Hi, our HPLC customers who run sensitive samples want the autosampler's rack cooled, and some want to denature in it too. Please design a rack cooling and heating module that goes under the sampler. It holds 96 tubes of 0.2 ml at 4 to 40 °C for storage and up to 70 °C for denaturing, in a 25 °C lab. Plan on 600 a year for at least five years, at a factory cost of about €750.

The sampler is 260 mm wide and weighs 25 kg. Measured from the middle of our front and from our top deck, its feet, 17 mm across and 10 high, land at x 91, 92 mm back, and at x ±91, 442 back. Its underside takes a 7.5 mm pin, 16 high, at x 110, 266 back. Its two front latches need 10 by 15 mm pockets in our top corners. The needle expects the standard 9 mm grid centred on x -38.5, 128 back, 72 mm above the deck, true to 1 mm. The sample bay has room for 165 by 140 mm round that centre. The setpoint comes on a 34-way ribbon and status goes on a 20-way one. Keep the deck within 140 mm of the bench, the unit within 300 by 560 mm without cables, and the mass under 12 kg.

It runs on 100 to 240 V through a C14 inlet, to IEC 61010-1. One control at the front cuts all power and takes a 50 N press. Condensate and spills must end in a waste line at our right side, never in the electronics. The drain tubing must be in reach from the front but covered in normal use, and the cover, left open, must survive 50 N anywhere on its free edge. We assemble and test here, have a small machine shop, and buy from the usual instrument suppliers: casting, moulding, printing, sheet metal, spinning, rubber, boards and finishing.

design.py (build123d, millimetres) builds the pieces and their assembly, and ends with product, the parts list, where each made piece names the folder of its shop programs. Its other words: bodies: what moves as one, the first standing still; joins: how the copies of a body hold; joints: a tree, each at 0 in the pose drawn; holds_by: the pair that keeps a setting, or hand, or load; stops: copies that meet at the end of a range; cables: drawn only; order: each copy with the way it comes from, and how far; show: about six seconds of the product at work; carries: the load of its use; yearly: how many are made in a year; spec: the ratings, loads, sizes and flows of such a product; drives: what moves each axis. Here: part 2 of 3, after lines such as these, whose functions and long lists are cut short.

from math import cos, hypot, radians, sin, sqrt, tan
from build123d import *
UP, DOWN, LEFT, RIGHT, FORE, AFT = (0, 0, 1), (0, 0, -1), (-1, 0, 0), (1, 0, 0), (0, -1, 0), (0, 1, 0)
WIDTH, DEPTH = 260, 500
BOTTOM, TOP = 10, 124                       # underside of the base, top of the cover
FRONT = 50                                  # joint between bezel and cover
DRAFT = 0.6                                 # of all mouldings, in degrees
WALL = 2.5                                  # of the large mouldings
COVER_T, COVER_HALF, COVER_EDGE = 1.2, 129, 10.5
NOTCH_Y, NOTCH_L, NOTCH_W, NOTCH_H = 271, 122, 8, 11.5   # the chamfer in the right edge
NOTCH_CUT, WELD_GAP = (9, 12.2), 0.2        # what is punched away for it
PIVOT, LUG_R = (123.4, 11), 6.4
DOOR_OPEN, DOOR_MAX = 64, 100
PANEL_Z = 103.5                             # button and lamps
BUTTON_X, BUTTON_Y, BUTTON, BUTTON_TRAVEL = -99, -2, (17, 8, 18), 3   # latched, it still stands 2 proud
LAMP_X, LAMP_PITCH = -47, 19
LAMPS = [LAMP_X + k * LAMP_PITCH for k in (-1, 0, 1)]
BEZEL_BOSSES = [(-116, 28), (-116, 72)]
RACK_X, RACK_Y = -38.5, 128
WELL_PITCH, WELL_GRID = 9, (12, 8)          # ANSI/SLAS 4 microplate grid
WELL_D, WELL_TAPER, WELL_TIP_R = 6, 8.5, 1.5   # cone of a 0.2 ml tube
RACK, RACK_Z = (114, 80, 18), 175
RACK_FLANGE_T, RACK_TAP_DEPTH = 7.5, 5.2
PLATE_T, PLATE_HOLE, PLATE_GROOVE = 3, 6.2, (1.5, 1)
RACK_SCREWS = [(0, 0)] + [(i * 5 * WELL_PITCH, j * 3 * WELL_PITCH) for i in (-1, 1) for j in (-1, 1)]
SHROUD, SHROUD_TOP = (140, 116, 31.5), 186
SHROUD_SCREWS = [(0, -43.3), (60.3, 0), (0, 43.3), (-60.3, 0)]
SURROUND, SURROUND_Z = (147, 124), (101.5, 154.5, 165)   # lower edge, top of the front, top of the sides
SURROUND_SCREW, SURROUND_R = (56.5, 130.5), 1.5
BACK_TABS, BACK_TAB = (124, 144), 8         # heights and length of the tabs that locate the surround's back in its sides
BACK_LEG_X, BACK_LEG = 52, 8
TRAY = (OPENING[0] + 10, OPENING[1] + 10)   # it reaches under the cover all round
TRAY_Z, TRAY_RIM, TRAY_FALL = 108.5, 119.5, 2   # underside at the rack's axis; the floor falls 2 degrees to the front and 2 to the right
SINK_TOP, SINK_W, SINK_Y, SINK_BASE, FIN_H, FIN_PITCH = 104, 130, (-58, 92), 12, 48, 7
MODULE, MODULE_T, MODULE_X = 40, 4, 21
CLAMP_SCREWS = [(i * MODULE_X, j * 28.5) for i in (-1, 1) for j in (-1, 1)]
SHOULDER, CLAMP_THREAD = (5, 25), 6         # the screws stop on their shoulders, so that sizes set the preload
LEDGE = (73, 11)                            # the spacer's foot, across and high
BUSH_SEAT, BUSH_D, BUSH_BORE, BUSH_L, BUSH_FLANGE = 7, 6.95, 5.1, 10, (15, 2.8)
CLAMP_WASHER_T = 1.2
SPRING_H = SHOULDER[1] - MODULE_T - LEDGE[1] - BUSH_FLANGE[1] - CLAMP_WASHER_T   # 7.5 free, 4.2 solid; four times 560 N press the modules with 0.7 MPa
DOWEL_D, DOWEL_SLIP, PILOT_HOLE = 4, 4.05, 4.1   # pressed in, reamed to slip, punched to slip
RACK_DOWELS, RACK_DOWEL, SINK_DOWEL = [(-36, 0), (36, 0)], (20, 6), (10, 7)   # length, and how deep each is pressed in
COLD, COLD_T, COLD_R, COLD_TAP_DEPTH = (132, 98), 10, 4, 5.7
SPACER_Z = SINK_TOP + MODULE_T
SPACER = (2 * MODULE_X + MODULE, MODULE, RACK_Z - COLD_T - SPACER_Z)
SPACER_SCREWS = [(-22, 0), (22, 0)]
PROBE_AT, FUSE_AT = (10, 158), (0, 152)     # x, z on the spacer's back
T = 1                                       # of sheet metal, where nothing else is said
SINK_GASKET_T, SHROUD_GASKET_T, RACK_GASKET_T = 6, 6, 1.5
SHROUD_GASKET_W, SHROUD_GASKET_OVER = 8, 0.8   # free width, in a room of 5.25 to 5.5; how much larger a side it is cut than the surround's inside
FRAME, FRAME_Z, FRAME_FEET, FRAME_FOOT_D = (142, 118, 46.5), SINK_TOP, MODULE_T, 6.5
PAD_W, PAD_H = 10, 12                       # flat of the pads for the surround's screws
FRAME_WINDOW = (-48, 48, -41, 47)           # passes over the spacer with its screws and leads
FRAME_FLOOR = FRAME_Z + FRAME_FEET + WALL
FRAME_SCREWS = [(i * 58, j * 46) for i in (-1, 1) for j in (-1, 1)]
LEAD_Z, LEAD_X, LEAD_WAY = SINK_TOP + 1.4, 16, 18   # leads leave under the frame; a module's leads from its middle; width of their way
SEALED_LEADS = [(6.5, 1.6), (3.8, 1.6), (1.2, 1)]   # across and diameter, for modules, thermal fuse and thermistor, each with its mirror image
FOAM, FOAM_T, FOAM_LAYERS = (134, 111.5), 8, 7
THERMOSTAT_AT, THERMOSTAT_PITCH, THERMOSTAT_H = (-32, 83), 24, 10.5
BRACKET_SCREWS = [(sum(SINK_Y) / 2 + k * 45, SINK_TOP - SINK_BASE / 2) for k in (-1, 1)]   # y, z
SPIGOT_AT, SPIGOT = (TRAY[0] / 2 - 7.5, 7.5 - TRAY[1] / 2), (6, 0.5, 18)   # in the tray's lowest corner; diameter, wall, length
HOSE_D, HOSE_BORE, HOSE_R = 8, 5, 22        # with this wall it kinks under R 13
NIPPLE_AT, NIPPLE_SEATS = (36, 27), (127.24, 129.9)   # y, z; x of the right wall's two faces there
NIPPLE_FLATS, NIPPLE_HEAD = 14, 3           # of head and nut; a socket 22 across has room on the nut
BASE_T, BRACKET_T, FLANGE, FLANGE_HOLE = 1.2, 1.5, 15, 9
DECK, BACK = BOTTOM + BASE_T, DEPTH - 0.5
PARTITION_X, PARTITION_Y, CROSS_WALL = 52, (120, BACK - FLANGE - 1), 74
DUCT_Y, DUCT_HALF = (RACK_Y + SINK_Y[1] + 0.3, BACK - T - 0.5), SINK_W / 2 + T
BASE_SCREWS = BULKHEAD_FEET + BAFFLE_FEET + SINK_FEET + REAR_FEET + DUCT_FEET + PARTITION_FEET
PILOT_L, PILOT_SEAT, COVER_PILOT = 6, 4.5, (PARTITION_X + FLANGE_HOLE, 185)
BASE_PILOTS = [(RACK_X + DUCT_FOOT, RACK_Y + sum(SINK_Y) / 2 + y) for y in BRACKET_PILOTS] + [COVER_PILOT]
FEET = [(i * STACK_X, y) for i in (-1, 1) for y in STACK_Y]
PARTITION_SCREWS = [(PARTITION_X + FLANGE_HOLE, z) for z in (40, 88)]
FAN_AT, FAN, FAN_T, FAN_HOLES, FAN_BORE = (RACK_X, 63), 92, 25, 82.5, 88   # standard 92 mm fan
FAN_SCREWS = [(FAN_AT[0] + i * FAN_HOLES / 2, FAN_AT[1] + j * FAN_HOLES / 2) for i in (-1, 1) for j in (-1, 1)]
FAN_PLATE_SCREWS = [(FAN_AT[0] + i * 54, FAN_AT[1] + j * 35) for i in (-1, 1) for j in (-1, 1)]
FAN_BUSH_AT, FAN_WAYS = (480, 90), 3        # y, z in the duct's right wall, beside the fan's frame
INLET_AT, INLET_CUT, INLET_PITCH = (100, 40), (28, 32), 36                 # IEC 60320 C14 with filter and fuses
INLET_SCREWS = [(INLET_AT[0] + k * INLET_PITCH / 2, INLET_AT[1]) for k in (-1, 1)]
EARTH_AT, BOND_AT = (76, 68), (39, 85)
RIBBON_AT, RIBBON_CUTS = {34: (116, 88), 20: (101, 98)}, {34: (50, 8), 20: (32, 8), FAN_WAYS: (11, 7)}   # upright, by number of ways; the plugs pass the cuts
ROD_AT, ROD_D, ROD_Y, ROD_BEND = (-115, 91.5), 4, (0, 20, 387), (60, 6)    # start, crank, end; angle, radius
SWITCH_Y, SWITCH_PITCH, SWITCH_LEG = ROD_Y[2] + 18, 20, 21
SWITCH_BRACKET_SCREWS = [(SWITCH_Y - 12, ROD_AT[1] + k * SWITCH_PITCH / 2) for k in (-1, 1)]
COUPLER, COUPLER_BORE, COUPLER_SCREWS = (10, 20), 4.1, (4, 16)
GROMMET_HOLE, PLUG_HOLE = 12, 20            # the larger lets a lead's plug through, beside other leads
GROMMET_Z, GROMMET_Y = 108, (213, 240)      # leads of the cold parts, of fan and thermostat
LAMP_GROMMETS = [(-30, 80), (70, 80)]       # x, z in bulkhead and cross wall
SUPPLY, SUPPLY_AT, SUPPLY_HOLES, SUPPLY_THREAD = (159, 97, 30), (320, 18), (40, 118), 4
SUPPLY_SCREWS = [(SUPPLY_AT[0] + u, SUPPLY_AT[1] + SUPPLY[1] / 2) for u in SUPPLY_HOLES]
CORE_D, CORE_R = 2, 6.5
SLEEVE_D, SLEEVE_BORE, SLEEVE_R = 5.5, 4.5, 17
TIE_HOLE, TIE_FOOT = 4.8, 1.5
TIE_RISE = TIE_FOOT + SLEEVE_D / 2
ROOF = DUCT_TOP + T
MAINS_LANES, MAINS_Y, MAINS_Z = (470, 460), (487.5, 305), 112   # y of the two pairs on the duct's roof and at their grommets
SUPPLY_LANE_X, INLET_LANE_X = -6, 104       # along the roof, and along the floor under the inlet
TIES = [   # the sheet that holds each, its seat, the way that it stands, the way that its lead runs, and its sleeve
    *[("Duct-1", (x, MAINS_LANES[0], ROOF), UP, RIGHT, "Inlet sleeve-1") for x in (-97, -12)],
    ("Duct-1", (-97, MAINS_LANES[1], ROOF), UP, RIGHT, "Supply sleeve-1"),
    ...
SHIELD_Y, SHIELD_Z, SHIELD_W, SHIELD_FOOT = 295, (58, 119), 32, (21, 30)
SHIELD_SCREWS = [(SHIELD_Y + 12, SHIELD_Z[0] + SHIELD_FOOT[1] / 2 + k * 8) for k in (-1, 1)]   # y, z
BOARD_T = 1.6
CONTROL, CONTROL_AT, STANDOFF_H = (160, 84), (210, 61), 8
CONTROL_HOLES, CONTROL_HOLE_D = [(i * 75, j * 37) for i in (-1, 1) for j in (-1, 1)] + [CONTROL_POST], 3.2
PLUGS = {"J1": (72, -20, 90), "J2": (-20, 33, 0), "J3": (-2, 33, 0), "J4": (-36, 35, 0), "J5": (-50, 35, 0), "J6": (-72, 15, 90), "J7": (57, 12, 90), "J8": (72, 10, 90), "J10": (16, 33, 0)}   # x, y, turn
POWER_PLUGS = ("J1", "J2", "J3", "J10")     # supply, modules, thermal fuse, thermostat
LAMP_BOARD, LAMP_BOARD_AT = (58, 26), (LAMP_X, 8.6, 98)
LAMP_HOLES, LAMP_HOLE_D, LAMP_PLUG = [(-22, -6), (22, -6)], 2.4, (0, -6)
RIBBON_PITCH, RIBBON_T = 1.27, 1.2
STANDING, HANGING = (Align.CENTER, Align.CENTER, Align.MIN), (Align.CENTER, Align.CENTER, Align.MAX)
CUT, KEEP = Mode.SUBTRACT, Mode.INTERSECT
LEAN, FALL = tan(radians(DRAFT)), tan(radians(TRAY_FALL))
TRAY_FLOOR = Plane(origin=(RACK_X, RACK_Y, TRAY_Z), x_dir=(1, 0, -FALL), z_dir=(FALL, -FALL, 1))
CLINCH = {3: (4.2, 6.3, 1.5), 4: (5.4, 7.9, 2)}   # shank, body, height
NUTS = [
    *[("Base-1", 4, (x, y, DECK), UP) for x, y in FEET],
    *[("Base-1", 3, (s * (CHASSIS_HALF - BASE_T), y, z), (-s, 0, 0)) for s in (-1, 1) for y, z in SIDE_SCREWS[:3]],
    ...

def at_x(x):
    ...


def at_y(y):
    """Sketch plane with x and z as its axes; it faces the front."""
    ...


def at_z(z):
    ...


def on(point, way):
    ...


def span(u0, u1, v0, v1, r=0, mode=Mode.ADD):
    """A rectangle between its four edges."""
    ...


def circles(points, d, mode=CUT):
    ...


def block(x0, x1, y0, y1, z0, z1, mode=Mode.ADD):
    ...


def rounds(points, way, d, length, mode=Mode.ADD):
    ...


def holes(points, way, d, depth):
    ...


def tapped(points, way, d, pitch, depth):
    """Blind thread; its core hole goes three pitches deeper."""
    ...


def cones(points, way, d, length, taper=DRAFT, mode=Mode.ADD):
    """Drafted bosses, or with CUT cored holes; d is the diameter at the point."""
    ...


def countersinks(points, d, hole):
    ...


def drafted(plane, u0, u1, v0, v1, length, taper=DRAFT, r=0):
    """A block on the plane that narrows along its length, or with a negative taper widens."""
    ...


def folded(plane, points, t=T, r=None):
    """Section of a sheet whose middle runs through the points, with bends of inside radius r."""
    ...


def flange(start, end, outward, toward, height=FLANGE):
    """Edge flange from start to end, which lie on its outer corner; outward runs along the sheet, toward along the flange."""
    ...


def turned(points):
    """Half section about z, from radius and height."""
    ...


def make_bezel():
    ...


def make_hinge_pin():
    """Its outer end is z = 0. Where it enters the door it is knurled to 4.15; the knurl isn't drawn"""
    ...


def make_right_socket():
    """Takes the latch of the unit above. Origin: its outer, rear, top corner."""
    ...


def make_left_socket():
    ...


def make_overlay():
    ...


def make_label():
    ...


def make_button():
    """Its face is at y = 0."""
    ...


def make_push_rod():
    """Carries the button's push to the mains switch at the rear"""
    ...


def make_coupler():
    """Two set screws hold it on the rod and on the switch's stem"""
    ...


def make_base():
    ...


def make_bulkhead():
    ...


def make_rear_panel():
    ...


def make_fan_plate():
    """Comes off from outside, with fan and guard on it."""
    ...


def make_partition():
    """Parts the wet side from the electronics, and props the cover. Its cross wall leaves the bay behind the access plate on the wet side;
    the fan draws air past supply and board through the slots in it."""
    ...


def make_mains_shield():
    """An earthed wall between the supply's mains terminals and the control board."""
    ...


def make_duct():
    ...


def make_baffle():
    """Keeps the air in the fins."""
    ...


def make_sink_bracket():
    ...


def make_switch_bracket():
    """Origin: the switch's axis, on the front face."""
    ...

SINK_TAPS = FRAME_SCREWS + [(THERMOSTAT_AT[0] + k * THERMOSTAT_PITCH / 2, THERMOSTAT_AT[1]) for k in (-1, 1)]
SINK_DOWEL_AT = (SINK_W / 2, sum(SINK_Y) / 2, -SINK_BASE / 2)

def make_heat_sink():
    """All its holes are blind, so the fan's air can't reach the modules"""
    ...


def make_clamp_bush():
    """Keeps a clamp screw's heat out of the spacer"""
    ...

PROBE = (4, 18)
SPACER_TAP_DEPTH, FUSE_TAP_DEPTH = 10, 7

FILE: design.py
def make_spacer_block():
    """Carries the cold up through the insulation. The clamp screws bear on its foot, in view from above"""
    with BuildPart() as part:
        Box(*SPACER, align=STANDING)
        Box(SPACER[0], *LEDGE, align=STANDING)
        holes(CLAMP_SCREWS, UP, BUSH_SEAT, LEDGE[1])
        holes([(x, y, SPACER[2]) for x, y in RACK_DOWELS], DOWN, DOWEL_D, RACK_DOWEL[1] + 1)
        tapped([(x, y, SPACER[2]) for x, y in SPACER_SCREWS], DOWN, 4, 0.7, SPACER_TAP_DEPTH)
        holes([(PROBE_AT[0], MODULE / 2, PROBE_AT[1] - SPACER_Z)], FORE, PROBE[0] + 0.1, PROBE[1])
        tapped([(FUSE_AT[0], MODULE / 2, FUSE_AT[1] - SPACER_Z)], FORE, 3, 0.5, FUSE_TAP_DEPTH)
    return part.part


COLD_SINK = 9.4


def make_cold_plate():
    """Spreads the cold under the rack. The holes for the rack's screws are blind"""
    with BuildPart() as part:
        with BuildSketch():
            RectangleRounded(*COLD, COLD_R)
        extrude(amount=-COLD_T)
        holes(RACK_DOWELS, DOWN, DOWEL_SLIP, COLD_T)
        tapped(RACK_SCREWS, DOWN, 2.5, 0.45, COLD_TAP_DEPTH)
        holes(SPACER_SCREWS, DOWN, 4.5, COLD_T)
        countersinks(SPACER_SCREWS, COLD_SINK, 4.5)
    return part.part


def well_depth():
    """Depth of the centre of a well's round bottom."""
    return (WELL_D / 2 - WELL_TIP_R / cos(radians(WELL_TAPER))) / tan(radians(WELL_TAPER))


RACK_DOWEL_DEPTH = 5.5


def make_rack_block():
    """Origin: the middle of its top. Its flange lies close under the shroud, so that condensate finds no joint to run into."""
    a, deep = radians(WELL_TAPER), well_depth()
    with BuildPart() as well:
        with BuildSketch(Plane.XZ):
            with BuildLine():
                side = Polyline((0, -deep - WELL_TIP_R), (0, 0), (WELL_D / 2, 0), (WELL_TIP_R * cos(a), -deep - WELL_TIP_R * sin(a)))
                RadiusArc(side @ 1, side @ 0, WELL_TIP_R)
            make_face()
        revolve(axis=Axis.Z)
    with BuildPart() as part:
        with BuildSketch():
            RectangleRounded(RACK[0], RACK[1], 0.5)
        extrude(amount=-RACK[2])
        with BuildSketch(at_z(-RACK[2])):   # flange
            RectangleRounded(*COLD, COLD_R)
        extrude(amount=RACK_FLANGE_T)
        with GridLocations(WELL_PITCH, WELL_PITCH, *WELL_GRID):
            add(well.part, mode=CUT)
        holes(RACK_SCREWS, DOWN, 2.9, RACK[2])
        tapped([(x, y, RACK_FLANGE_T - RACK[2]) for x, y in SHROUD_SCREWS], DOWN, 2.5, 0.45, RACK_TAP_DEPTH)
        holes([(x, y, -RACK[2]) for x, y in RACK_DOWELS], UP, DOWEL_SLIP, RACK_DOWEL_DEPTH)
    return part.part


PLATE_SINK = 4.9


def make_well_plate():
    """Origin: the middle of its top. The grooves part the wells into fields of four."""
    (w, deep), pitch = PLATE_GROOVE, 2 * WELL_PITCH
    with BuildPart() as part:
        with BuildSketch():
            RectangleRounded(RACK[0], RACK[1], 0.5)
            with GridLocations(WELL_PITCH, WELL_PITCH, *WELL_GRID):
                Circle(PLATE_HOLE / 2, mode=CUT)
            circles(RACK_SCREWS, 2.9)
        extrude(amount=-PLATE_T)
        with BuildSketch():
            with GridLocations(pitch, 0, WELL_GRID[0] // 2 - 1, 1):
                Rectangle(w, RACK[1])
            with GridLocations(0, pitch, 1, WELL_GRID[1] // 2 - 1):
                Rectangle(RACK[0], w)
        extrude(amount=-deep, mode=CUT)
        countersinks(RACK_SCREWS, PLATE_SINK, 2.9)
    return part.part


def shroud_room(wall=0):
    w, d, h = SHROUD
    with BuildPart() as part:
        add(drafted(at_z(-h), wall - w / 2, w / 2 - wall, wall - d / 2, d / 2 - wall, h - wall, r=4 - wall))
        fillet(part.edges().group_by(Axis.Z)[-1], 0.8 if wall else 3)
    return part.part


def make_shroud():
    """Origin: the middle of its top."""
    boss = SHROUD_TOP - RACK_Z - RACK_FLANGE_T
    with BuildPart() as part:
        add(shroud_room())
        add(shroud_room(WALL), mode=CUT)
        cones([(x, y, -boss) for x, y in SHROUD_SCREWS], UP, 5.2, boss - 1, -DRAFT)
        cones([(x, y, -boss) for x, y in SHROUD_SCREWS], UP, 3, boss, mode=CUT)
        with BuildSketch():
            RectangleRounded(RACK[0] + 0.6, RACK[1] + 0.6, 0.8)
        extrude(amount=-WALL, mode=CUT)
    return part.part


def frame_room():
    w, d, h = FRAME
    with BuildPart() as part:
        add(drafted(at_z(h), WALL - w / 2, w / 2 - WALL, WALL - d / 2, d / 2 - WALL, FRAME_FEET + WALL - h, r=3))
        fillet(part.edges().group_by(Axis.Z)[0], 1)
    return part.part


def frame_holes():
    """Mouth, direction and diameter of the holes for two inserts."""
    return [((s * SURROUND_SCREW[0], T - SURROUND[1] / 2, SURROUND_SCREW[1] - FRAME_Z), AFT, 4) for s in (-1, 1)]


def frame_pads():
    """The pads round the inserts, up to the rim, before their lead-in is cut."""
    _, d, h = FRAME
    return [drafted(at_z(h), x - PAD_W / 2, x + PAD_W / 2, y, 1 - d / 2, z - PAD_H / 2 - h) for (x, y, z), *_ in frame_holes()]


def frame_moulding():
    w, d, h = FRAME
    _, face, z = frame_holes()[0][0]
    with BuildPart() as pads:
        add(frame_pads())
        with BuildSketch(at_x(0)):   # lead-in for the surround
            Polygon((face, z + PAD_H / 2), (-d / 2, h), (face, h), align=None)
        extrude(amount=w / 2, both=True, mode=CUT)
    with BuildPart() as part:
        add(drafted(at_z(h), -w / 2, w / 2, -d / 2, d / 2, FRAME_FEET - h, r=3 + WALL))
        add(pads.part)
        add(frame_room(), mode=CUT)
        rounds(FRAME_SCREWS, UP, FRAME_FOOT_D, FRAME_FEET)   # feet: they stand on the sink, and set the gasket's squeeze
        with BuildSketch(at_z(FRAME_FEET)):
            span(*FRAME_WINDOW, 4)
        extrude(amount=WALL, mode=CUT)
        cones([(*p, FRAME_FEET + WALL) for p in FRAME_SCREWS], DOWN, 3.5, FRAME_FEET + WALL, mode=CUT)
    return part.part


def make_frame():
    """Boxes in the insulation. The surround goes over it with 2 of play from front to back and 3 across, and is then drawn against its two front pads"""
    with BuildPart() as part:
        add(frame_moulding())
        for mouth, way, d in frame_holes():
            holes([mouth], way, d, 6)
    return part.part


def make_tray():
    """A folded pan that catches condensate and spills; its rim is level when its floor lies on TRAY_FLOOR.
    The surround is welded into its window as a collar, so that no seal lies under water. That seam is made from below, and its bead of 1
    leaves 3 over the leads and the sink; the rim passes 2.3 under the bulkhead's flange.
    Its four corners are TIG welded shut and leak tested; the beads aren't drawn"""
    x, y, high = TRAY[0] / 2, TRAY[1] / 2, 20
    with BuildPart() as part:
        block(2 * T - x, x - 2 * T, 2 * T - y, y - 2 * T, 0, T)
        for s in (-1, 1):
            flange((s * x, 2 * T - y, 0), (s * x, y - 2 * T, 0), (s, 0, 0), UP, high)
            flange((2 * T - x, s * y, 0), (x - 2 * T, s * y, 0), (0, s, 0), UP, high)
            block(s * x, s * (x - T), T + 0.1 - y, y - T - 0.1, 2 * T, high)
            block(T + 0.1 - x, x - T - 0.1, s * y, s * (y - T), 2 * T, high)
        split(bisect_by=Plane(TRAY_FLOOR.location.inverse() * Pos(0, 0, TRAY_RIM)), keep=Keep.BOTTOM)
        with BuildSketch() as window:
            Rectangle(*(size + 2 * WELD_GAP + 0.1 for size in SURROUND))
            fillet(window.vertices().group_by(Axis.Y)[0], 2.5)
            circles([SPIGOT_AT], SPIGOT[0] + 0.1, Mode.ADD)
        extrude(amount=T, mode=CUT)
    return part.part


def make_spigot():
    """Welded flush into the tray's floor"""
    d, wall, length = SPIGOT
    with BuildPart() as part:
        Cylinder(d / 2, length, align=HANGING)
        holes([(0, 0, 0)], DOWN, d - 2 * wall, length)
    return part.part


def make_surround():
    x, y, (low, front, side) = SURROUND[0] / 2, SURROUND[1] / 2, SURROUND_Z
    with BuildPart() as part:
        extrude(folded(at_z(0), [(T / 2 - x, y), (T / 2 - x, T / 2 - y), (x - T / 2, T / 2 - y), (x - T / 2, y)], r=SURROUND_R), amount=side - low, dir=UP)
        block(-x, x, -y, 2.5 - y, front - low, side, CUT)
        fillet(part.edges().filter_by(Axis.X).group_by(Axis.Z)[-1], 4)
        holes([(s * SURROUND_SCREW[0], -y, SURROUND_SCREW[1] - low) for s in (-1, 1)], AFT, 3.4, T)
        with Locations(*[(0, y - T / 2, z - low) for z in BACK_TABS]):   # notches for the back's tabs
            Box(2 * x, T, BACK_TAB + WELD_GAP, mode=CUT)
    return part.part


def make_surround_back():
    """Its lower edge follows the tray's underside. Two legs stand on the sink and set the height of the way for the leads between them;
    its tabs are fused into the surround's notches with the corner seams"""
    x, (low, front, _) = SURROUND[0] / 2 - T, SURROUND_Z
    foot = TRAY_Z + SURROUND[1] / 2 * FALL - low
    with BuildPart() as part:
        with BuildSketch():
            Polygon((-x, foot + x * FALL), (x, foot - x * FALL), (x, front - low), (-x, front - low), align=None)
            with Locations(*[(0, z - low) for z in BACK_TABS]):
                Rectangle(SURROUND[0], BACK_TAB)
            for s in (-1, 1):
                span(s * BACK_LEG_X - BACK_LEG / 2, s * BACK_LEG_X + BACK_LEG / 2, SINK_TOP - low, front - low)
        extrude(amount=T)
    return part.part


def make_sink_gasket():
    """Closed-cell sponge with an adhesive back, squeezed by a third under frame and spacer. It nests the modules, and has a way for the leads"""
    x, y = SPACER[0] / 2 + 0.2, MODULE / 2 + 0.2
    with BuildPart() as part:
        with BuildSketch():
            RectangleRounded(FRAME[0] - 4, FRAME[1] - 2, 5)
            span(-x, x, -y, y, 0.5, CUT)
            span(2.5 - x, x - 2.5, 0, FRAME_WINDOW[3], 2, CUT)
            span(-LEAD_WAY / 2, LEAD_WAY / 2, 0, FRAME[1], mode=CUT)
            for u, v in CLAMP_SCREWS[::2]:
                span(u - 4, u + 4, v - 4, 0, 3, CUT)
            circles(FRAME_SCREWS, 7)
        extrude(amount=SINK_GASKET_T)
    return part.part


def make_shroud_gasket():
    """Black closed-cell sponge, squeezed by a third both ways: between frame and shroud, and between insulation and surround.
    It swells over the surround's front and back edges, so that water from the shroud runs across it and down into the tray."""
    outside = [size - 2 * T + 2 * SHROUD_GASKET_OVER for size in SURROUND]
    with BuildPart() as part:
        with BuildSketch() as ring:
            Rectangle(*outside)
            fillet(ring.vertices().group_by(Axis.Y)[-1], 0.5)   # fills the welded corners
            fillet(ring.vertices().group_by(Axis.Y)[0], SURROUND_R + SHROUD_GASKET_OVER)
            RectangleRounded(*(size - 2 * SHROUD_GASKET_W for size in outside), 3, mode=CUT)
        extrude(amount=SHROUD_GASKET_T)
    return part.part


def make_insulation():
    """One layer. It goes on over the clamped and wired spacer, and backs the shroud gasket all round; the frame's screw heads sink into the lowest"""
    with BuildPart() as part:
        with BuildSketch():
            RectangleRounded(*FOAM, 4)
            span(-SPACER[0] / 2 - 0.2, SPACER[0] / 2 + 0.2, -LEDGE[0] / 2 - 0.2, 43, 0.5, CUT)
        extrude(amount=FOAM_T)
    return part.part


def make_rack_gasket():
    """Closed-cell sponge that grips the rack, squeezed by a third between its flange and the shroud. It passes outside the shroud's bosses"""
    with BuildPart() as part:
        with BuildSketch():
            RectangleRounded(COLD[0] + 2, COLD[1] + 2, COLD_R + 1)
            RectangleRounded(RACK[0] - 0.6, RACK[1] - 0.6, 0.6, mode=CUT)
            RectangleRounded(2 * SHROUD_SCREWS[1][0] + 6, 6, 2, mode=CUT)
            RectangleRounded(6, 2 * SHROUD_SCREWS[2][1] + 6, 2, mode=CUT)
        extrude(amount=RACK_GASKET_T)
    return part.part


NIPPLE_BORE, NIPPLE_PORT, NIPPLE_STEM = 4.5, 7, 5.8


def nipple_profile():
    """From the inner tip to the head's face, as radius and distance from the wall's outer face. A barb for 5 mm hose; the thread is M10 x 1."""
    r, corner = NIPPLE_STEM / 2, 0.58 * NIPPLE_FLATS
    return [(r - 0.3, -24), (r + 0.3, -20), (r, -19.6), (r, -11), (4.4, -11), (5, -10.4), (5, 0), (corner, 0), (corner, NIPPLE_HEAD - 0.7), (corner - 1.3, NIPPLE_HEAD)]


def make_drain_nipple():
    """The waste line screws into its M6 port. A spanner holds its hexagon, outside the case, against the nut and against the line"""
    outside = nipple_profile()
    with BuildPart() as part:
        revolve(turned(outside + [(NIPPLE_BORE / 2, outside[-1][1]), (NIPPLE_BORE / 2, outside[0][1])]), axis=Axis.Z)
        with BuildSketch():
            RegularPolygon(NIPPLE_FLATS / 2, 6, major_radius=False)
        extrude(amount=outside[0][1], both=True, mode=KEEP)
        tapped([(0, 0, outside[-1][1])], DOWN, 6, 1, NIPPLE_PORT)
    return part.part


# ---------------------------------------------------------------- boards, bare
def make_control_board():
    with BuildPart() as part:
        with BuildSketch():
            Rectangle(*CONTROL)
            circles(CONTROL_HOLES, CONTROL_HOLE_D)
            with Locations(*[Pos(x, y) * Rot(0, 0, turn) for x, y, turn in map(PLUGS.get, POWER_PLUGS)]):
                circles([(-1.98, 0), (1.98, 0)], 1.7)   # JST VH, 3.96 pitch
        extrude(amount=BOARD_T)
    return part.part


def make_lamp_board():
    with BuildPart() as part:
        with BuildSketch():
            Rectangle(*LAMP_BOARD)
            circles(LAMP_HOLES, LAMP_HOLE_D)
            circles([(x - LAMP_X + k * 1.27, PANEL_Z - LAMP_BOARD_AT[2]) for x in LAMPS for k in (-1, 1)], 0.9)
        extrude(amount=BOARD_T)
    return part.part


# ---------------------------------------------------------------- bought parts
def cross_recess(d, top):
    for turn in (0, 90):
        with BuildSketch(Plane.XZ.rotated((0, 0, turn))) as slot:
            Polygon((-0.52 * d, top), (-0.15 * d, top - 0.5 * d), (0.15 * d, top - 0.5 * d), (0.52 * d, top), align=None)
        extrude(slot.sketch, amount=0.11 * d, both=True, mode=CUT)


def make_pan_screw(d, length, head=None, point=None):
    across, high = head or {2.5: (5, 2.1), 3: (5.6, 2.4), 4: (8, 3.1)}[d]
    tip_r, tip_l = point or (0.38 * d, 0.12 * d)
    with BuildPart() as part:
        with BuildSketch(Plane.XZ) as section:
            Polygon((0, -length), (tip_r, -length), (d / 2, tip_l - length), (d / 2, 0), (across / 2, 0), (across / 2, high), (0, high), align=None)
            fillet(section.vertices().sort_by_distance((across / 2, high))[0], 0.7 * high)
        revolve(axis=Axis.Z)
        cross_recess(d, high)
    return part.part


def make_flat_screw(d, length, across, socket=0):
    with BuildPart() as part:
        revolve(turned([(0, -length), (0.4 * d, -length), (d / 2, 0.1 * d - length), (d / 2, (d - across) / 2), (across / 2, 0), (0, 0)]), axis=Axis.Z)
        if socket:
            with BuildSketch():
                RegularPolygon(socket / 2, 6, major_radius=False)
            extrude(amount=-0.45 * d, mode=CUT)
        else:
            cross_recess(d, 0)
    return part.part


def make_clamp_screw():
    r, end = SHOULDER[0] / 2, -SHOULDER[1] - CLAMP_THREAD
    with BuildPart() as part:
        revolve(turned([(0, end), (1.55, end), (2, end + 0.5), (2, -SHOULDER[1]), (r, -SHOULDER[1]), (r, 0), (4.5, 0), (4.5, 3.6), (4.1, 4), (0, 4)]), axis=Axis.Z)
        with BuildSketch(at_z(4)):
            RegularPolygon(1.5, 6, major_radius=False)
        extrude(amount=-2.2, mode=CUT)
    return part.part


def make_set_screw():
    with BuildPart() as part:
        revolve(turned([(0, -3), (1.15, -3), (1.5, -2.65), (1.5, 0), (0, 0)]), axis=Axis.Z)
        with BuildSketch():
            RegularPolygon(0.75, 6, major_radius=False)
        extrude(amount=-1.2, mode=CUT)
    return part.part


def make_nut(d, flats, high):
    with BuildPart() as part:
        with BuildSketch():
            RegularPolygon(flats / 2, 6, major_radius=False)
            Circle(d / 2, mode=CUT)
        extrude(amount=high)
    return part.part


def make_clinch_nut(d):
    shank, body, high = CLINCH[d]
    with BuildPart() as part:
        revolve(turned([(d / 2, -0.9), (shank / 2, -0.9), (shank / 2, 0), (body / 2, 0), (body / 2, high), (d / 2, high)]), axis=Axis.Z)
    return part.part


def make_blind_insert():
    with BuildPart() as part:
        Cylinder(2, 7, align=HANGING)
        holes([(0, 0, 0)], DOWN, 3, 6)
    return part.part


def make_sleeve(bore, outside, z0, z1):
    """Washers, inserts, standoffs and spring stacks, as plain tubes"""
    with BuildPart() as part:
        rounds([(0, 0, z0)], UP, outside, z1 - z0)
        holes([(0, 0, z0)], UP, bore, z1 - z0)
    return part.part


def make_round(d, length):
    """Dowels, the earth stud and the thermistor's probe."""
    with BuildPart() as part:
        Cylinder(d / 2, length, align=STANDING)
        chamfer(part.edges().filter_by(GeomType.CIRCLE), 0.4)
    return part.part


def make_pilot_pin():
    """Its ribbed root bites into the sheet, and its head sinks in flush; ribs and head aren't drawn"""
    r, root = DOWEL_D / 2, (PILOT_SEAT + 0.1) / 2
    with BuildPart() as part:
        revolve(turned([(0, 0), (root, 0), (root, BASE_T), (r, BASE_T), (r, PILOT_L - 2), (r - 0.6, PILOT_L), (0, PILOT_L)]), axis=Axis.Z)
    return part.part


def make_foot():
    with BuildPart() as part:
        revolve(turned([(2.2, 0), (2.2, -4), (5, -4), (5, -BOTTOM), (8.5, -BOTTOM), (10, 0)]), axis=Axis.Z)
    return part.part

def make_grommet(hole):
    bore, r, lip = hole / 2 - 1.5, hole / 2, hole / 2 + 1.3
    with BuildPart() as part:
        revolve(turned([(bore, -1.5), (lip, -1.5), (lip, 0), (r, 0), (r, T), (lip, T), (lip, T + 1.5), (bore, T + 1.5)]), axis=Axis.Z)
    return part.part


def make_lead_seal():
    """A bead of sealant round the leads, in their way through the sink gasket; the frame presses it down by a fifth. It peels off for a repair."""
    with BuildPart() as part:
        block(-LEAD_WAY / 2, LEAD_WAY / 2, FRAME_WINDOW[3], FRAME[1] / 2 - 1, 0, FRAME_FEET + 1)
        for across, d in SEALED_LEADS:
            holes([(s * across, 0, LEAD_Z - SINK_TOP) for s in (-1, 1)], AFT, d, FRAME[1])
    return part.part


def snap_in(cut):
    """A collar and two sprung barbs, which hold in that cut of a sheet. The sheet lies between y = -T and 0."""
    w, h = cut[0] / 2 - 0.1, cut[1] / 2 - 0.1
    block(-w - 2, w + 2, -T - 2, -T, -h - 2, h + 2)
    with BuildSketch() as barbs:
        Polygon((-w, -T), (w, -T), (w, 0.1), (w + 0.6, 0.1), (w - 0.4, 2.5), (0.4 - w, 2.5), (-w - 0.6, 0.1), (-w, 0.1), align=None)
    extrude(barbs.sketch, amount=h, both=True)
    for s in (-1, 1):
        block(s * (w - 2), s * (w - 1), -T, 2.5, -h, h, CUT)


def make_ribbon_bush(ways):
    """Two halves shut on a flat cable and grip it, and snap into their cut in a sheet."""
    half = ways * RIBBON_PITCH / 2 + 0.3
    with BuildPart() as part:
        snap_in(RIBBON_CUTS[ways])
        block(-half, half, -4, 3, -RIBBON_T / 2, RIBBON_T / 2, CUT)
    return part.part


def make_module():
    """Two alumina plates with the sealed dice between them."""
    with BuildPart() as part:
        for z in (0, MODULE_T - 0.8):
            block(-MODULE / 2, MODULE / 2, -MODULE / 2, MODULE / 2, z, z + 0.8)
        Box(MODULE - 0.8, MODULE - 0.8, MODULE_T, align=STANDING)
    return part.part


def make_thermal_fuse():
    """In a lug that is screwed to the block."""
    with BuildPart() as part:
        block(-4, 4, 0, 0.8, -9, 4)
        rounds([(-6, 2.4, -7.5)], RIGHT, 4.4, 12)
        holes([(0, 0, 0)], AFT, 3.2, 1)
    return part.part


def make_thermostat():
    with BuildPart() as part:
        with BuildSketch():
            SlotCenterToCenter(THERMOSTAT_PITCH, 7)
            circles([(k * THERMOSTAT_PITCH / 2, 0) for k in (-1, 1)], 3.2)
        extrude(amount=0.6)
        Cylinder(8, THERMOSTAT_H, align=STANDING)
        for k in (-1, 1):
            block(k * 1.5, k * 6.3, 0, 15, THERMOSTAT_H, THERMOSTAT_H + 0.8)
    return part.part


def make_fan_frame():
    """Its outlet face is z = 0."""
    with BuildPart() as part:
        with BuildSketch():
            RectangleRounded(FAN, FAN, 4)
            Circle(FAN_BORE / 2, mode=CUT)
            with GridLocations(FAN_HOLES, FAN_HOLES, 2, 2):
                Circle(2.2, mode=CUT)
        extrude(amount=FAN_T)
        with BuildSketch():
            Circle(17)
            for turn in (45, 135):
                Rectangle(FAN_BORE + 2, 3.5, rotation=turn)
        extrude(amount=3)
        Cylinder(14, 18, align=STANDING)
        holes([(0, 0, 4)], UP, 3.05, 14)
    return part.part


def make_fan_rotor():
    with BuildPart() as blade:
        for r, chord, pitch in ((16, 19, 52), (42, 30, 32)):
            with BuildSketch(Plane(origin=(r, 0, 14), x_dir=AFT, z_dir=RIGHT)):
                Rectangle(chord, 1.4, rotation=pitch)
        loft(ruled=True)
        Cylinder(FAN_BORE / 2 - 1.2, FAN_T, align=STANDING, mode=KEEP)
    with BuildPart() as part:
        rounds([(0, 0, 4)], UP, 36, FAN_T - 5)
        with PolarLocations(0, 7):
            add(blade.part)
        holes([(0, 0, 4)], UP, 29, 14.1)
        rounds([(0, 0, 4.1)], UP, 3, 15)
    return part.part


def make_fan_guard():
    with BuildPart() as part:
        with BuildSketch():
            for r in range(45, 8, -7):
                Circle(r)
                Circle(r - 1.6, mode=CUT)
            for turn in (45, 135):
                SlotCenterToCenter(FAN_HOLES * sqrt(2), 3, rotation=turn)
            with GridLocations(FAN_HOLES, FAN_HOLES, 2, 2):
                Circle(4.5)
                Circle(2.25, mode=CUT)
        extrude(amount=1.6)
    return part.part


TERMINALS = {name: SUPPLY[1] - 12 - 9.5 * k for k, name in enumerate(("L", "N", "FG", "-V", "-V2", "+V2", "+V"))}   # above the supply's lower edge


def make_supply():
    length, wide, high = SUPPLY
    with BuildPart() as part:
        block(14, length, 0, wide, 0, high)
        block(0, 14, 0, wide, 0, 5)
        block(0, 14, TERMINALS["+V"] - 5, TERMINALS["L"] + 5, 5, 19)
        with Locations(*[(7, v, 19) for v in TERMINALS.values()]):
            Box(12, 8, 8, mode=CUT)
        rounds([(7, v, 15) for v in TERMINALS.values()], UP, 6.5, 2.5)
        block(0, 14, TERMINALS["+V"] - 5, TERMINALS["L"] + 5, 19, 20)   # terminal cover
        for v in TERMINALS.values():                                    # ways in for the leads
            block(0, 1, v - 1.5, v + 1.5, 15, 18, CUT)
        with BuildSketch(at_z(high)):
            with Locations((length / 2 + 7, wide / 2)), GridLocations(8, 40, 16, 2):
                SlotOverall(32, 3, rotation=90)
        extrude(amount=-1, mode=CUT)
        holes([(u, wide / 2, 0) for u in SUPPLY_HOLES], UP, 3, SUPPLY_THREAD)
    return part.part


INLET_L, INLET_TAB, INLET_TABS = 58, (6.3, 8), {"L": (7, -8), "N": (-7, -8), "E": (0, 9)}


def make_inlet():
    """Its flange lies on y = 0."""
    w, h = INLET_CUT[0] / 2 - 0.2, INLET_CUT[1] / 2 - 0.2
    with BuildPart() as part:
        with BuildSketch(at_y(3)):
            RectangleRounded(INLET_PITCH + 8, 2 * h + 4, 4)
            circles([(k * INLET_PITCH / 2, 0) for k in (-1, 1)], 3.4)
        extrude(amount=3)
        block(-w, w, -INLET_L, 0, -h, h)
        with BuildSketch(at_y(3)):
            Polygon((-12, -2), (12, -2), (12, 9), (7, 14), (-7, 14), (-12, 9), align=None)
        extrude(amount=17, mode=CUT)
        block(-11, 11, 3, 4.5, -13, -5)   # fuse drawer
        for x, z in ((-7, 4), (7, 4), (0, 8)):
            block(x - 1, x + 1, -14, 0, z - 2, z + 2)
        for x, z in INLET_TABS.values():
            block(x - INLET_TAB[0] / 2, x + INLET_TAB[0] / 2, -INLET_L - INLET_TAB[1], -INLET_L, z - 0.4, z + 0.4)
    return part.part


SWITCH_STEM, SWITCH_L, SWITCH_TAG, TAG_PITCH = 16, 30, (2.8, 5), 7


def make_switch_body():
    """Its plate lies on z = 0; the stem points down."""
    with BuildPart() as part:
        with BuildSketch():
            RectangleRounded(12, SWITCH_PITCH + 8, 2)
        extrude(amount=2.5)
        Box(14, 14, SWITCH_L, align=STANDING)
        holes([(0, k * SWITCH_PITCH / 2, 0) for k in (-1, 1)], UP, 3, 2.5)
        holes([(0, 0, 0)], UP, ROD_D + 0.1, 10)
        holes([(0, 0, 10)], UP, 8.1, 10 + BUTTON_TRAVEL)
        with Locations((0, 0, SWITCH_L)), GridLocations(TAG_PITCH, TAG_PITCH, 2, 2):
            Box(SWITCH_TAG[0], 0.8, SWITCH_TAG[1], align=STANDING)
    return part.part


def make_switch_plunger():
    with BuildPart() as part:
        rounds([(0, 0, -SWITCH_STEM)], UP, ROD_D, SWITCH_STEM + 10)
        rounds([(0, 0, 10)], UP, 8, 10)
    return part.part


def make_lamp():
    with BuildPart() as part:
        Cylinder(1.5, 5.2, align=STANDING)
        fillet(part.edges().sort_by(Axis.Z)[-1], 1.4)
        Cylinder(1.9, 1, align=STANDING)
        with GridLocations(2.54, 0, 2, 1):
            Box(0.5, 0.5, 5.5, align=HANGING)
    return part.part


HEADERS = {"VH2": (8.6, 8.5, 16.5), "XH2": (7.4, 5.8, 10), "XH3": (9.9, 5.8, 10), "XH4": (12.4, 5.8, 10), "IDC34": (50.8, 8.9, 13), "IDC20": (33, 8.9, 13)}
PLUG_KINDS = {**dict.fromkeys(POWER_PLUGS, "VH2"), "J4": "XH2", "J5": "XH3", "J6": "XH4", "J7": "IDC34", "J8": "IDC20"}


def make_connector(kind):
    """A shrouded header and its keyed plug, as one piece"""
    length, wide, high = HEADERS[kind]
    with BuildPart() as part:
        Box(length, wide, 0.65 * high, align=STANDING)
        Box(length - 1.6, wide - 2, high, align=STANDING)
        block(-1.5, 1.5, 0, wide / 2, 0, 0.85 * high)
    return part.part


def make_ribbon_plug(ways):
    """An IDC socket lying on its side; the ribbon enters at y = 0."""
    half = ways * RIBBON_PITCH / 2 + 2.3
    with BuildPart() as part:
        block(-half, half, 0, 13, 0, 6.2)
        block(-1.8, 1.8, 6, 13, 6.2, 7)
        with Locations((0, 13, 3.1)), Locations(Plane.XZ), GridLocations(2 * RIBBON_PITCH, 2 * RIBBON_PITCH, ways // 2, 2):
            Box(1, 1, 5, align=STANDING, mode=CUT)
    return part.part


LUG_L = 14


def make_ring_lug():
    with BuildPart() as part:
        with BuildSketch():
            Circle(4.2)
            span(0, 8, -2, 2)
            Circle(2.15, mode=CUT)
        extrude(amount=0.8)
        rounds([(7, 0, 2.2)], RIGHT, 4.4, LUG_L - 7)
    return part.part


def hose_corners():
    top, bend = (TRAY_FLOOR.from_local_coords((*SPIGOT_AT, z)) for z in (-4, -29))
    return [top, bend, (64, 62, 48), (71, 31.5, 28.5), (103, *NIPPLE_AT), (NIPPLE_SEATS[1] - 11.5, *NIPPLE_AT)]


def tubing(corners, d, bore, r):
    """A tube that runs straight from corner to corner, with bends of radius r."""
    with BuildPart() as part:
        with BuildLine():
            FilletPolyline(*corners, radius=r)
        with BuildSketch(Plane(origin=corners[0], z_dir=Vector(corners[1]) - Vector(corners[0]))):
            Circle(d / 2)
            Circle(bore / 2, mode=CUT)
        sweep()
    return part.part


def make_hose():
    """It falls all the way from the spigot to the nipple in the recess, and passes the access plate's notch clear of its edges."""
    return tubing(hose_corners(), HOSE_D, HOSE_BORE, HOSE_R)


def sleeve_runs():
    """Corners of the two mains sleeves. Both start at the switch and cross the duct's roof. The inlet's drops behind the supply and
    runs along the floor, under the inlet; the supply's stays outside the electronics bay until it is behind the shield."""
    start, z, floor = RACK_X - DUCT_HALF, ROOF + TIE_RISE, DECK + TIE_RISE
    drop, behind = PARTITION_X + SLEEVE_R, SUPPLY_AT[0] + SUPPLY[0] + 5
    (inlet_lane, supply_lane), (inlet_y, supply_y) = MAINS_LANES, MAINS_Y
    to_grommet = lambda y: [(PARTITION_X - 22, y, z), (PARTITION_X - 8, y, MAINS_Z)]
    return ([(start, inlet_lane, z), (0, inlet_lane, z), *to_grommet(inlet_y), (drop, inlet_y, MAINS_Z), (drop, behind, floor), (INLET_LANE_X, behind, floor), (INLET_LANE_X, 424, floor)],
            [(start, supply_lane, z), (SUPPLY_LANE_X, supply_lane, z), (SUPPLY_LANE_X, supply_y, z), *to_grommet(supply_y), (PARTITION_X + 5, supply_y, MAINS_Z)])


def make_inlet_sleeve():
    return tubing(sleeve_runs()[0], SLEEVE_D, SLEEVE_BORE, SLEEVE_R)


def make_supply_sleeve():
    return tubing(sleeve_runs()[1], SLEEVE_D, SLEEVE_BORE, SLEEVE_R)


def make_cable_tie():
    """Drawn tight and cut off. Its foot lies on z = 0, its barbs hold in a 4.8 hole, and its lead runs along x."""
    w, under = TIE_HOLE / 2 - 0.25, -BASE_T - 0.1
    with BuildPart() as part:
        block(-4, 4, -3, 3, 0, TIE_FOOT)
        rounds([(-1.25, 0, TIE_RISE)], RIGHT, SLEEVE_D + 1.8, 2.5)
        holes([(-4, 0, TIE_RISE)], RIGHT, SLEEVE_D - 0.2, 8)
        with BuildSketch(at_y(0)):
            Polygon((w, 0), (-w, 0), (-w, under), (-w - 0.7, under), (0.6 - w, -5), (w - 0.6, -5), (w + 0.7, under), (w, under), align=None)
            span(-0.9, 0.9, -5, 0, mode=CUT)
        extrude(amount=0.9, both=True)
    return part.part


def make_receptacle(tab, tab_l, length):
    """A push-on receptacle in its insulating shell, crimped on core and insulation. The root of its tab is z = 0."""
    with BuildPart() as part:
        Box(tab + 2.6, 4, length / 2 + 1, align=STANDING)
        Cylinder(1.8, length, align=STANDING)
        Box(tab, 0.75, tab_l, align=STANDING, mode=CUT)   # 0.05 tight on the tab
        holes([(0, 0, length)], DOWN, CORE_D, length - tab_l)
    return part.part


def make_hose_clip():
    with BuildPart() as part:
        Cylinder(HOSE_D / 2 + 0.6, 5)
        for k in (-1, 1):
            block(k * 1.5, k * 2.3, 0, HOSE_D / 2 + 4, -1.5, 1.5)
        Cylinder(HOSE_D / 2 - 0.15, 5, mode=CUT)
    return part.part


# ---------------------------------------------------------------- places
def in_rack(x=0, y=0, z=0):
    return (RACK_X + x, RACK_Y + y, z)


BOARD_X = PARTITION_X + STANDOFF_H
ON_CONTROL = Location(Plane(origin=(BOARD_X, *CONTROL_AT), x_dir=AFT, z_dir=RIGHT))
ON_LAMPS = Location(Plane(origin=(LAMP_X, LAMP_BOARD_AT[1] + BOARD_T, LAMP_BOARD_AT[2]), x_dir=RIGHT, z_dir=FORE))
ON_SWITCH = Location(Plane(origin=(ROD_AT[0], SWITCH_Y + BRACKET_T, ROD_AT[1]), x_dir=RIGHT, z_dir=AFT))
ON_COUPLER = Location(Plane(origin=(ROD_AT[0], ROD_Y[2] - COUPLER[1] / 2, ROD_AT[1]), x_dir=RIGHT, z_dir=AFT))
ON_FAN = Location(Plane(origin=(FAN_AT[0], BACK, FAN_AT[1]), x_dir=RIGHT, z_dir=FORE))
ON_SPIGOT = TRAY_FLOOR.location * Pos(*SPIGOT_AT, T)
ON_CHUTE = Location(Plane(origin=(COVER_HALF - NOTCH_W, NOTCH_Y, TOP), x_dir=(NOTCH_W, 0, -NOTCH_H), z_dir=(NOTCH_H, 0, NOTCH_W)))
ON_DOOR = Pos(*PIVOT) * Rot(0, 0, DOOR_OPEN)
PLATE_TOP = RACK_Z + RACK[2] + PLATE_T
BUSH_Z = SPACER_Z + LEDGE[1]
EARTH_LUG_Y = (BACK - T, BACK - T - 4.5)    # each lug has its own washer and nut, the inlet's first
RIBBON_END, LINK_END, BOND_END = (255, 643), (72, 610), (-46, 510, 145)
BOND_END_WAY = Vector(-0.8, 0, 0.6)


def plug_place(name):
    u, v, turn = PLUGS[name]
    return ON_CONTROL * Pos(u, v, BOARD_T) * Rot(0, 0, turn)


def lug_place(at, y, way, barrel):
    return Location(Plane(origin=(at[0], y, at[1]), x_dir=barrel, z_dir=way))


if __name__ == "__main__":
    m3x6, m4x8, m4x10, m3x12, m4_nut = make_pan_screw(3, 6), make_pan_screw(4, 8), make_pan_screw(4, 10), make_pan_screw(3, 12), make_nut(4, 7, 3.2)
    m3x8, m3x10, m3x4, m4x35, m25x8 = make_pan_screw(3, 8), make_pan_screw(3, 10), make_pan_screw(3, 4), make_pan_screw(4, 35), make_pan_screw(2.5, 8)
    tapping, tie = make_pan_screw(2.2, 6.5, (4.2, 1.8), (0.2, 1.8)), make_cable_tie()
    # a countersink would go through 1 mm sheet, so the flat heads on surround and access plate are ultra-low ones
    low_m3, low_m4 = make_pan_screw(3, 6, (6, 0.8)), make_pan_screw(4, 8, (8, 0.9))
    small_receptacle, receptacle = make_receptacle(*SWITCH_TAG, 16), make_receptacle(*INLET_TAB, 20)
    rack_screw, spacer_screw, clamp_screw = make_flat_screw(2.5, 25, 4.7), make_flat_screw(4, 16, 8.96, 2.5), make_clamp_screw()
    foot, lamp, lug, clip, pin, pilot = make_foot(), make_lamp(), make_ring_lug(), make_hose_clip(), make_hinge_pin(), make_pilot_pin()
    grommet, large_grommet, m3_clinch, m4_clinch = make_grommet(GROMMET_HOLE), make_grommet(PLUG_HOLE), make_clinch_nut(3), make_clinch_nut(4)
    m3_lock_nut, m4_lock_nut, m3_toothed, dowel = make_nut(3, 5.5, 4), make_nut(4, 7, 5), make_sleeve(3.2, 6, 0, 0.4), make_round(DOWEL_D, RACK_DOWEL[0])
    bracket, bush, module, insulation = make_sink_bracket(), make_clamp_bush(), make_module(), make_insulation()
    springs, washer, standoff = make_sleeve(5.2, 15, -SPRING_H, 0), make_sleeve(5.3, 15, 0, CLAMP_WASHER_T), make_sleeve(3, 4.2, 0, STANDOFF_H)
    m3_insert, m4_insert, vh = make_blind_insert(), make_sleeve(4, 5, -6, 0), make_connector("VH2")
    xh4, toothed, set_screw = make_connector("XH4"), make_sleeve(4.3, 8, 0, 0.5), make_set_screw()
    assembly = Compound(children=[
        Pos(0, 0, BOTTOM) * make_base(),  # Base-1
        *[Pos(x, y, BOTTOM) * foot for x, y in FEET],  # Foot
        *[on((x, y, BOTTOM - 4), DOWN) * m4x8 for x, y in FEET],  # Foot screw
        *[on(seat, way) * m3_clinch for _, d, seat, way in NUTS if d == 3],  # Clinch nut M3
        *[on(seat, way) * m4_clinch for _, d, seat, way in NUTS if d == 4],  # Clinch nut M4
        *[on((x, y, BOTTOM), DOWN) * m3x6 for x, y in BASE_SCREWS],  # Base screw
        *[Pos(x, y, BOTTOM) * pilot for x, y in BASE_PILOTS],  # Pilot pin
        on((*COVER_PILOT, TOP), DOWN) * pilot,  # Pilot pin-4
        Pos(0, FRONT, 0) * make_bulkhead(),  # Bulkhead-1
        Pos(0, BACK, 0) * make_rear_panel(),  # Rear panel-1
        Pos(PARTITION_X, 0, 0) * make_partition(),  # Partition-1
        *[on((x, BACK, z), AFT) * m3x6 for x, z in PARTITION_SCREWS],  # Partition screw
        Pos(RACK_X, 0, 0) * make_duct(),  # Duct-1
        Pos(in_rack(y=SINK_Y[1])) * make_baffle(),  # Baffle-1
        *[on((PARTITION_X, y, GROMMET_Z), RIGHT) * large_grommet for y in GROMMET_Y],  # Large grommet
        *[on((x, y, z), AFT) * large_grommet for (x, z), y in zip(LAMP_GROMMETS, (FRONT, PARTITION_Y[0]))],  # Large grommet
        *[on((PARTITION_X, y, MAINS_Z), RIGHT) * grommet for y in MAINS_Y],  # Grommet
        Pos(RACK_X + DUCT_HALF - T, *FAN_BUSH_AT) * Rot(0, 0, 90) * Rot(0, 90, 0) * make_ribbon_bush(FAN_WAYS),  # Fan bush-1
        *[Location(Plane(origin=seat, x_dir=along, z_dir=way)) * tie for _, seat, way, along, _ in TIES],  # Cable tie
        make_inlet_sleeve(),  # Inlet sleeve-1
        make_supply_sleeve(),  # Supply sleeve-1
        Pos(PARTITION_X + T, SHIELD_Y, 0) * make_mains_shield(),  # Mains shield-1
        *[on((PARTITION_X + 2 * T, y, z), RIGHT) * m3x6 for y, z in SHIELD_SCREWS],  # Shield screw

        Pos(in_rack(z=SINK_TOP)) * make_heat_sink(),  # Heat sink-1
        *[Pos(in_rack(s * SINK_W / 2, sum(SINK_Y) / 2)) * Rot(0, 0, 90 - 90 * s) * bracket for s in (-1, 1)],  # Sink bracket
        *[on(in_rack(s * (SINK_W / 2 + BRACKET_T), y, z), (s, 0, 0)) * m3x8 for s in (-1, 1) for y, z in BRACKET_SCREWS],  # Bracket screw
        Pos(in_rack(z=SINK_TOP)) * on(SINK_DOWEL_AT, RIGHT) * Pos(0, 0, -SINK_DOWEL[1]) * make_round(DOWEL_D, SINK_DOWEL[0]),  # Sink dowel-1
        TRAY_FLOOR.location * make_tray(),  # Tray-1
        Pos(in_rack(z=SINK_TOP + (FRAME_FEET - SINK_GASKET_T) / 2)) * make_sink_gasket(),  # Sink gasket-1
        Pos(in_rack(z=FRAME_Z)) * make_frame(),  # Frame-1
        *[Pos(in_rack(x, y, FRAME_FLOOR)) * m3x12 for x, y in FRAME_SCREWS],  # Frame screw
        *[Pos(in_rack(z=FRAME_Z)) * on(mouth, FORE) * m3_insert for mouth, *_ in frame_holes()],  # Frame insert
        Pos(in_rack(z=SINK_TOP)) * make_lead_seal(),  # Lead seal-1
        Pos(in_rack(z=SURROUND_Z[0])) * make_surround(),  # Surround-1
        Pos(in_rack(0, SURROUND[1] / 2, SURROUND_Z[0])) * Rot(90, 0, 0) * make_surround_back(),  # Surround back-1
        *[on(in_rack(s * SURROUND_SCREW[0], -SURROUND[1] / 2, SURROUND_SCREW[1]), FORE) * low_m3 for s in (-1, 1)],  # Surround screw
        *[Pos(in_rack(s * MODULE_X, 0, SINK_TOP)) * module for s in (-1, 1)],  # Peltier module
        Pos(in_rack(z=SPACER_Z)) * make_spacer_block(),  # Spacer block-1
        Pos(in_rack(z=RACK_Z)) * make_cold_plate(),  # Cold plate-1
        *[Pos(in_rack(x, y, RACK_Z - (COLD_SINK - 8.96) / 2)) * spacer_screw for x, y in SPACER_SCREWS],  # Spacer screw
        *[Pos(in_rack(x, y, SPACER_Z + SPACER[2] - RACK_DOWEL[1])) * dowel for x, y in RACK_DOWELS],  # Rack dowel
        *[on(in_rack(x, y, BUSH_Z), DOWN) * bush for x, y in CLAMP_SCREWS],  # Clamp bush
        *[Pos(in_rack(x, y, BUSH_Z + BUSH_FLANGE[1])) * washer for x, y in CLAMP_SCREWS],  # Clamp washer
        *[Pos(in_rack(x, y, SINK_TOP + SHOULDER[1])) * springs for x, y in CLAMP_SCREWS],  # Disc springs
        *[Pos(in_rack(x, y, SINK_TOP + SHOULDER[1])) * clamp_screw for x, y in CLAMP_SCREWS],  # Clamp screw
        on(in_rack(PROBE_AT[0], MODULE / 2 - PROBE[1], PROBE_AT[1]), AFT) * make_round(PROBE[0], PROBE[1] + 2),  # Thermistor-1
        Pos(in_rack(FUSE_AT[0], MODULE / 2, FUSE_AT[1])) * make_thermal_fuse(),  # Thermal fuse-1
        on(in_rack(FUSE_AT[0], MODULE / 2 + 0.8, FUSE_AT[1]), AFT) * m3x6,  # Sensor screw-1
        Pos(in_rack(*THERMOSTAT_AT, SINK_TOP)) * make_thermostat(),  # Thermostat-1
        *[Pos(in_rack(x, y, SINK_TOP + 0.6)) * m3x6 for x, y in SINK_TAPS[4:]],  # Sensor screw
        *[Pos(in_rack(z=FRAME_FLOOR + k * FOAM_T)) * insulation for k in range(FOAM_LAYERS)],  # Insulation
        Pos(in_rack(z=(RACK_Z + RACK_FLANGE_T + SHROUD_TOP - WALL - RACK_GASKET_T) / 2)) * make_rack_gasket(),  # Rack gasket-1
        Pos(in_rack(z=FRAME_Z + FRAME[2] - 1)) * make_shroud_gasket(),  # Shroud gasket-1
        Pos(in_rack(z=SHROUD_TOP)) * make_shroud(),  # Shroud-1
        *[Pos(in_rack(x, y, SHROUD_TOP)) * m25x8 for x, y in SHROUD_SCREWS],  # Shroud screw
        Pos(in_rack(z=RACK_Z + RACK[2])) * make_rack_block(),  # Rack block-1
        Pos(in_rack(z=PLATE_TOP)) * make_well_plate(),  # Well plate-1
        *[Pos(in_rack(x, y, PLATE_TOP - 0.1)) * rack_screw for x, y in RACK_SCREWS],  # Rack screw

        ON_SPIGOT * make_spigot(),  # Spigot-1
        make_hose(),  # Drain hose-1
        ON_SPIGOT * Pos(0, 0, -11) * Rot(0, 0, -90) * clip,  # Hose clip-1
        Pos(NIPPLE_SEATS[1] - 15.5, *NIPPLE_AT) * Rot(0, 90, 0) * Rot(0, 0, 180) * clip,  # Hose clip-2
        Pos(NIPPLE_SEATS[1], *NIPPLE_AT) * Rot(0, 90, 0) * make_drain_nipple(),  # Drain nipple-1
        on((NIPPLE_SEATS[0], *NIPPLE_AT), LEFT) * make_sleeve(10.5, 20, 0, 2),  # Nipple washer-1
        on((NIPPLE_SEATS[0] - 2, *NIPPLE_AT), LEFT) * make_nut(10, NIPPLE_FLATS, 4),  # Nipple nut-1

        ON_FAN * make_fan_frame(),  # Fan frame-1
        ON_FAN * make_fan_rotor(),  # Fan rotor-1
        ON_FAN * Pos(0, 0, -T) * make_fan_plate(),  # Fan plate-1
        Pos(FAN_AT[0], BACK + T, FAN_AT[1]) * Rot(-90, 0, 0) * make_fan_guard(),  # Fan guard-1
        *[on((x, BACK + T + 1.6, z), AFT) * m4x35 for x, z in FAN_SCREWS],  # Fan screw
        *[on((x, BACK - FAN_T, z), FORE) * m4_lock_nut for x, z in FAN_SCREWS],  # Fan nut
        *[on((x, BACK + T, z), AFT) * m3x6 for x, z in FAN_PLATE_SCREWS],  # Fan plate screw
        Pos(INLET_AT[0], BACK, INLET_AT[1]) * make_inlet(),  # Mains inlet-1
        *[Pos(INLET_AT[0] + x, BACK - INLET_L, INLET_AT[1] + z) * Rot(90, 0, 0) * receptacle for x, z in INLET_TABS.values()],  # Inlet receptacle
        *[on((x, BACK + 3, z), AFT) * m3x10 for x, z in INLET_SCREWS],  # Inlet screw
        *[on((x, BACK - T, z), FORE) * m3_lock_nut for x, z in INLET_SCREWS],  # Inlet nut
        on((EARTH_AT[0], BACK, EARTH_AT[1]), FORE) * make_round(4, 12),  # Earth stud-1
        *[lug_place(EARTH_AT, y, FORE, barrel) * lug for y, barrel in zip(EARTH_LUG_Y, (RIGHT, UP))],  # Ring lug
        *[on((EARTH_AT[0], y - 0.8, EARTH_AT[1]), FORE) * toothed for y in EARTH_LUG_Y],  # Toothed washer
        *[on((EARTH_AT[0], y - 1.3, EARTH_AT[1]), FORE) * m4_nut for y in EARTH_LUG_Y],  # Earth nut
        lug_place(BOND_AT, BACK, AFT, UP) * lug,  # Ring lug-3
        on((BOND_AT[0], BACK + 0.8, BOND_AT[1]), AFT) * toothed,  # Toothed washer-3
        on((BOND_AT[0], BACK + 1.3, BOND_AT[1]), AFT) * m4x8,  # Bond screw-1
        Location(Plane(origin=BOND_END, x_dir=-BOND_END_WAY, z_dir=AFT)) * lug,  # Ring lug-4
        Pos(RIBBON_AT[20][0], BACK, RIBBON_AT[20][1]) * Rot(0, 90, 0) * make_ribbon_bush(20),  # Ribbon bush-1
        Pos(RIBBON_AT[34][0], BACK, RIBBON_AT[34][1]) * Rot(0, 90, 0) * make_ribbon_bush(34),  # Wide ribbon bush-1
        Pos(*RIBBON_END) * make_ribbon_plug(34),  # Sampler plug-1
        Pos(*LINK_END) * make_ribbon_plug(20),  # Status plug-1

        Location(Plane(origin=(PARTITION_X + T, *SUPPLY_AT), x_dir=AFT, z_dir=RIGHT)) * make_supply(),  # Supply-1
        *[on((PARTITION_X, y, z), LEFT) * m3x4 for y, z in SUPPLY_SCREWS],  # Supply screw
        *[ON_CONTROL * Pos(u, v, -STANDOFF_H) * standoff for u, v in CONTROL_HOLES],  # Standoff
        ON_CONTROL * make_control_board(),  # Control board-1
        *[ON_CONTROL * Pos(u, v, BOARD_T) * m3x6 for u, v in CONTROL_HOLES],  # Board screw
        *[plug_place(name) * vh for name in POWER_PLUGS],  # Power connector
        plug_place("J4") * make_connector("XH2"),  # Thermistor connector-1
        plug_place("J5") * make_connector("XH3"),  # Fan connector-1
        plug_place("J6") * xh4,  # Lamp connector-1
        plug_place("J7") * make_connector("IDC34"),  # Sampler connector-1
        plug_place("J8") * make_connector("IDC20"),  # Status connector-1

        Pos(BUTTON_X, BUTTON_Y, PANEL_Z) * make_button(),  # Button-1
        Pos(BUTTON_X, 0, PANEL_Z) * make_push_rod(),  # Push rod-1
        ON_COUPLER * make_coupler(),  # Coupler-1
        *[ON_COUPLER * on((0, -ROD_D / 2 - 3, z), FORE) * set_screw for z in COUPLER_SCREWS],  # Set screw
        ON_SWITCH * make_switch_body(),  # Switch body-1
        ON_SWITCH * make_switch_plunger(),  # Switch plunger-1

        *[ON_SWITCH * Pos(0, 0, SWITCH_L) * tag * small_receptacle for tag in GridLocations(TAG_PITCH, TAG_PITCH, 2, 2)],  # Switch receptacle
        Pos(ROD_AT[0], SWITCH_Y, ROD_AT[1]) * make_switch_bracket(),  # Switch bracket-1
        *[on((ROD_AT[0], SWITCH_Y, ROD_AT[1] + k * SWITCH_PITCH / 2), FORE) * m3x6 for k in (-1, 1)],  # Switch screw
        *[on((RACK_X - DUCT_HALF - BRACKET_T, y, z), LEFT) * m3x6 for y, z in SWITCH_BRACKET_SCREWS],  # Switch screw

        make_bezel(),  # Bezel-1
        *[on((x, FRONT, z), AFT) * m4_insert for x, z in BEZEL_BOSSES],  # Bezel insert
        *[on((x, FRONT + T, z), AFT) * m4x8 for x, z in BEZEL_BOSSES],  # Bezel screw
        make_overlay(),  # Overlay-1
        make_label(),  # Label-1
        ON_LAMPS * make_lamp_board(),  # Lamp board-1
        *[Pos(x, 5.4, PANEL_Z) * Rot(90, 0, 0) * lamp for x in LAMPS[::2]],  # Green lamp
        Pos(LAMPS[1], 5.4, PANEL_Z) * Rot(90, 0, 0) * lamp,  # Red lamp-1
        ON_LAMPS * Pos(*LAMP_PLUG) * Rot(180, 0, 0) * xh4,  # Lamp connector-2
        *[ON_LAMPS * Pos(u, v) * Rot(180, 0, 0) * tapping for u, v in LAMP_HOLES],  # Lamp screw
        Pos(-WIDTH / 2, FRONT, TOP) * make_left_socket(),  # Left socket-1
        Pos(WIDTH / 2, FRONT, TOP) * make_right_socket(),  # Right socket-1
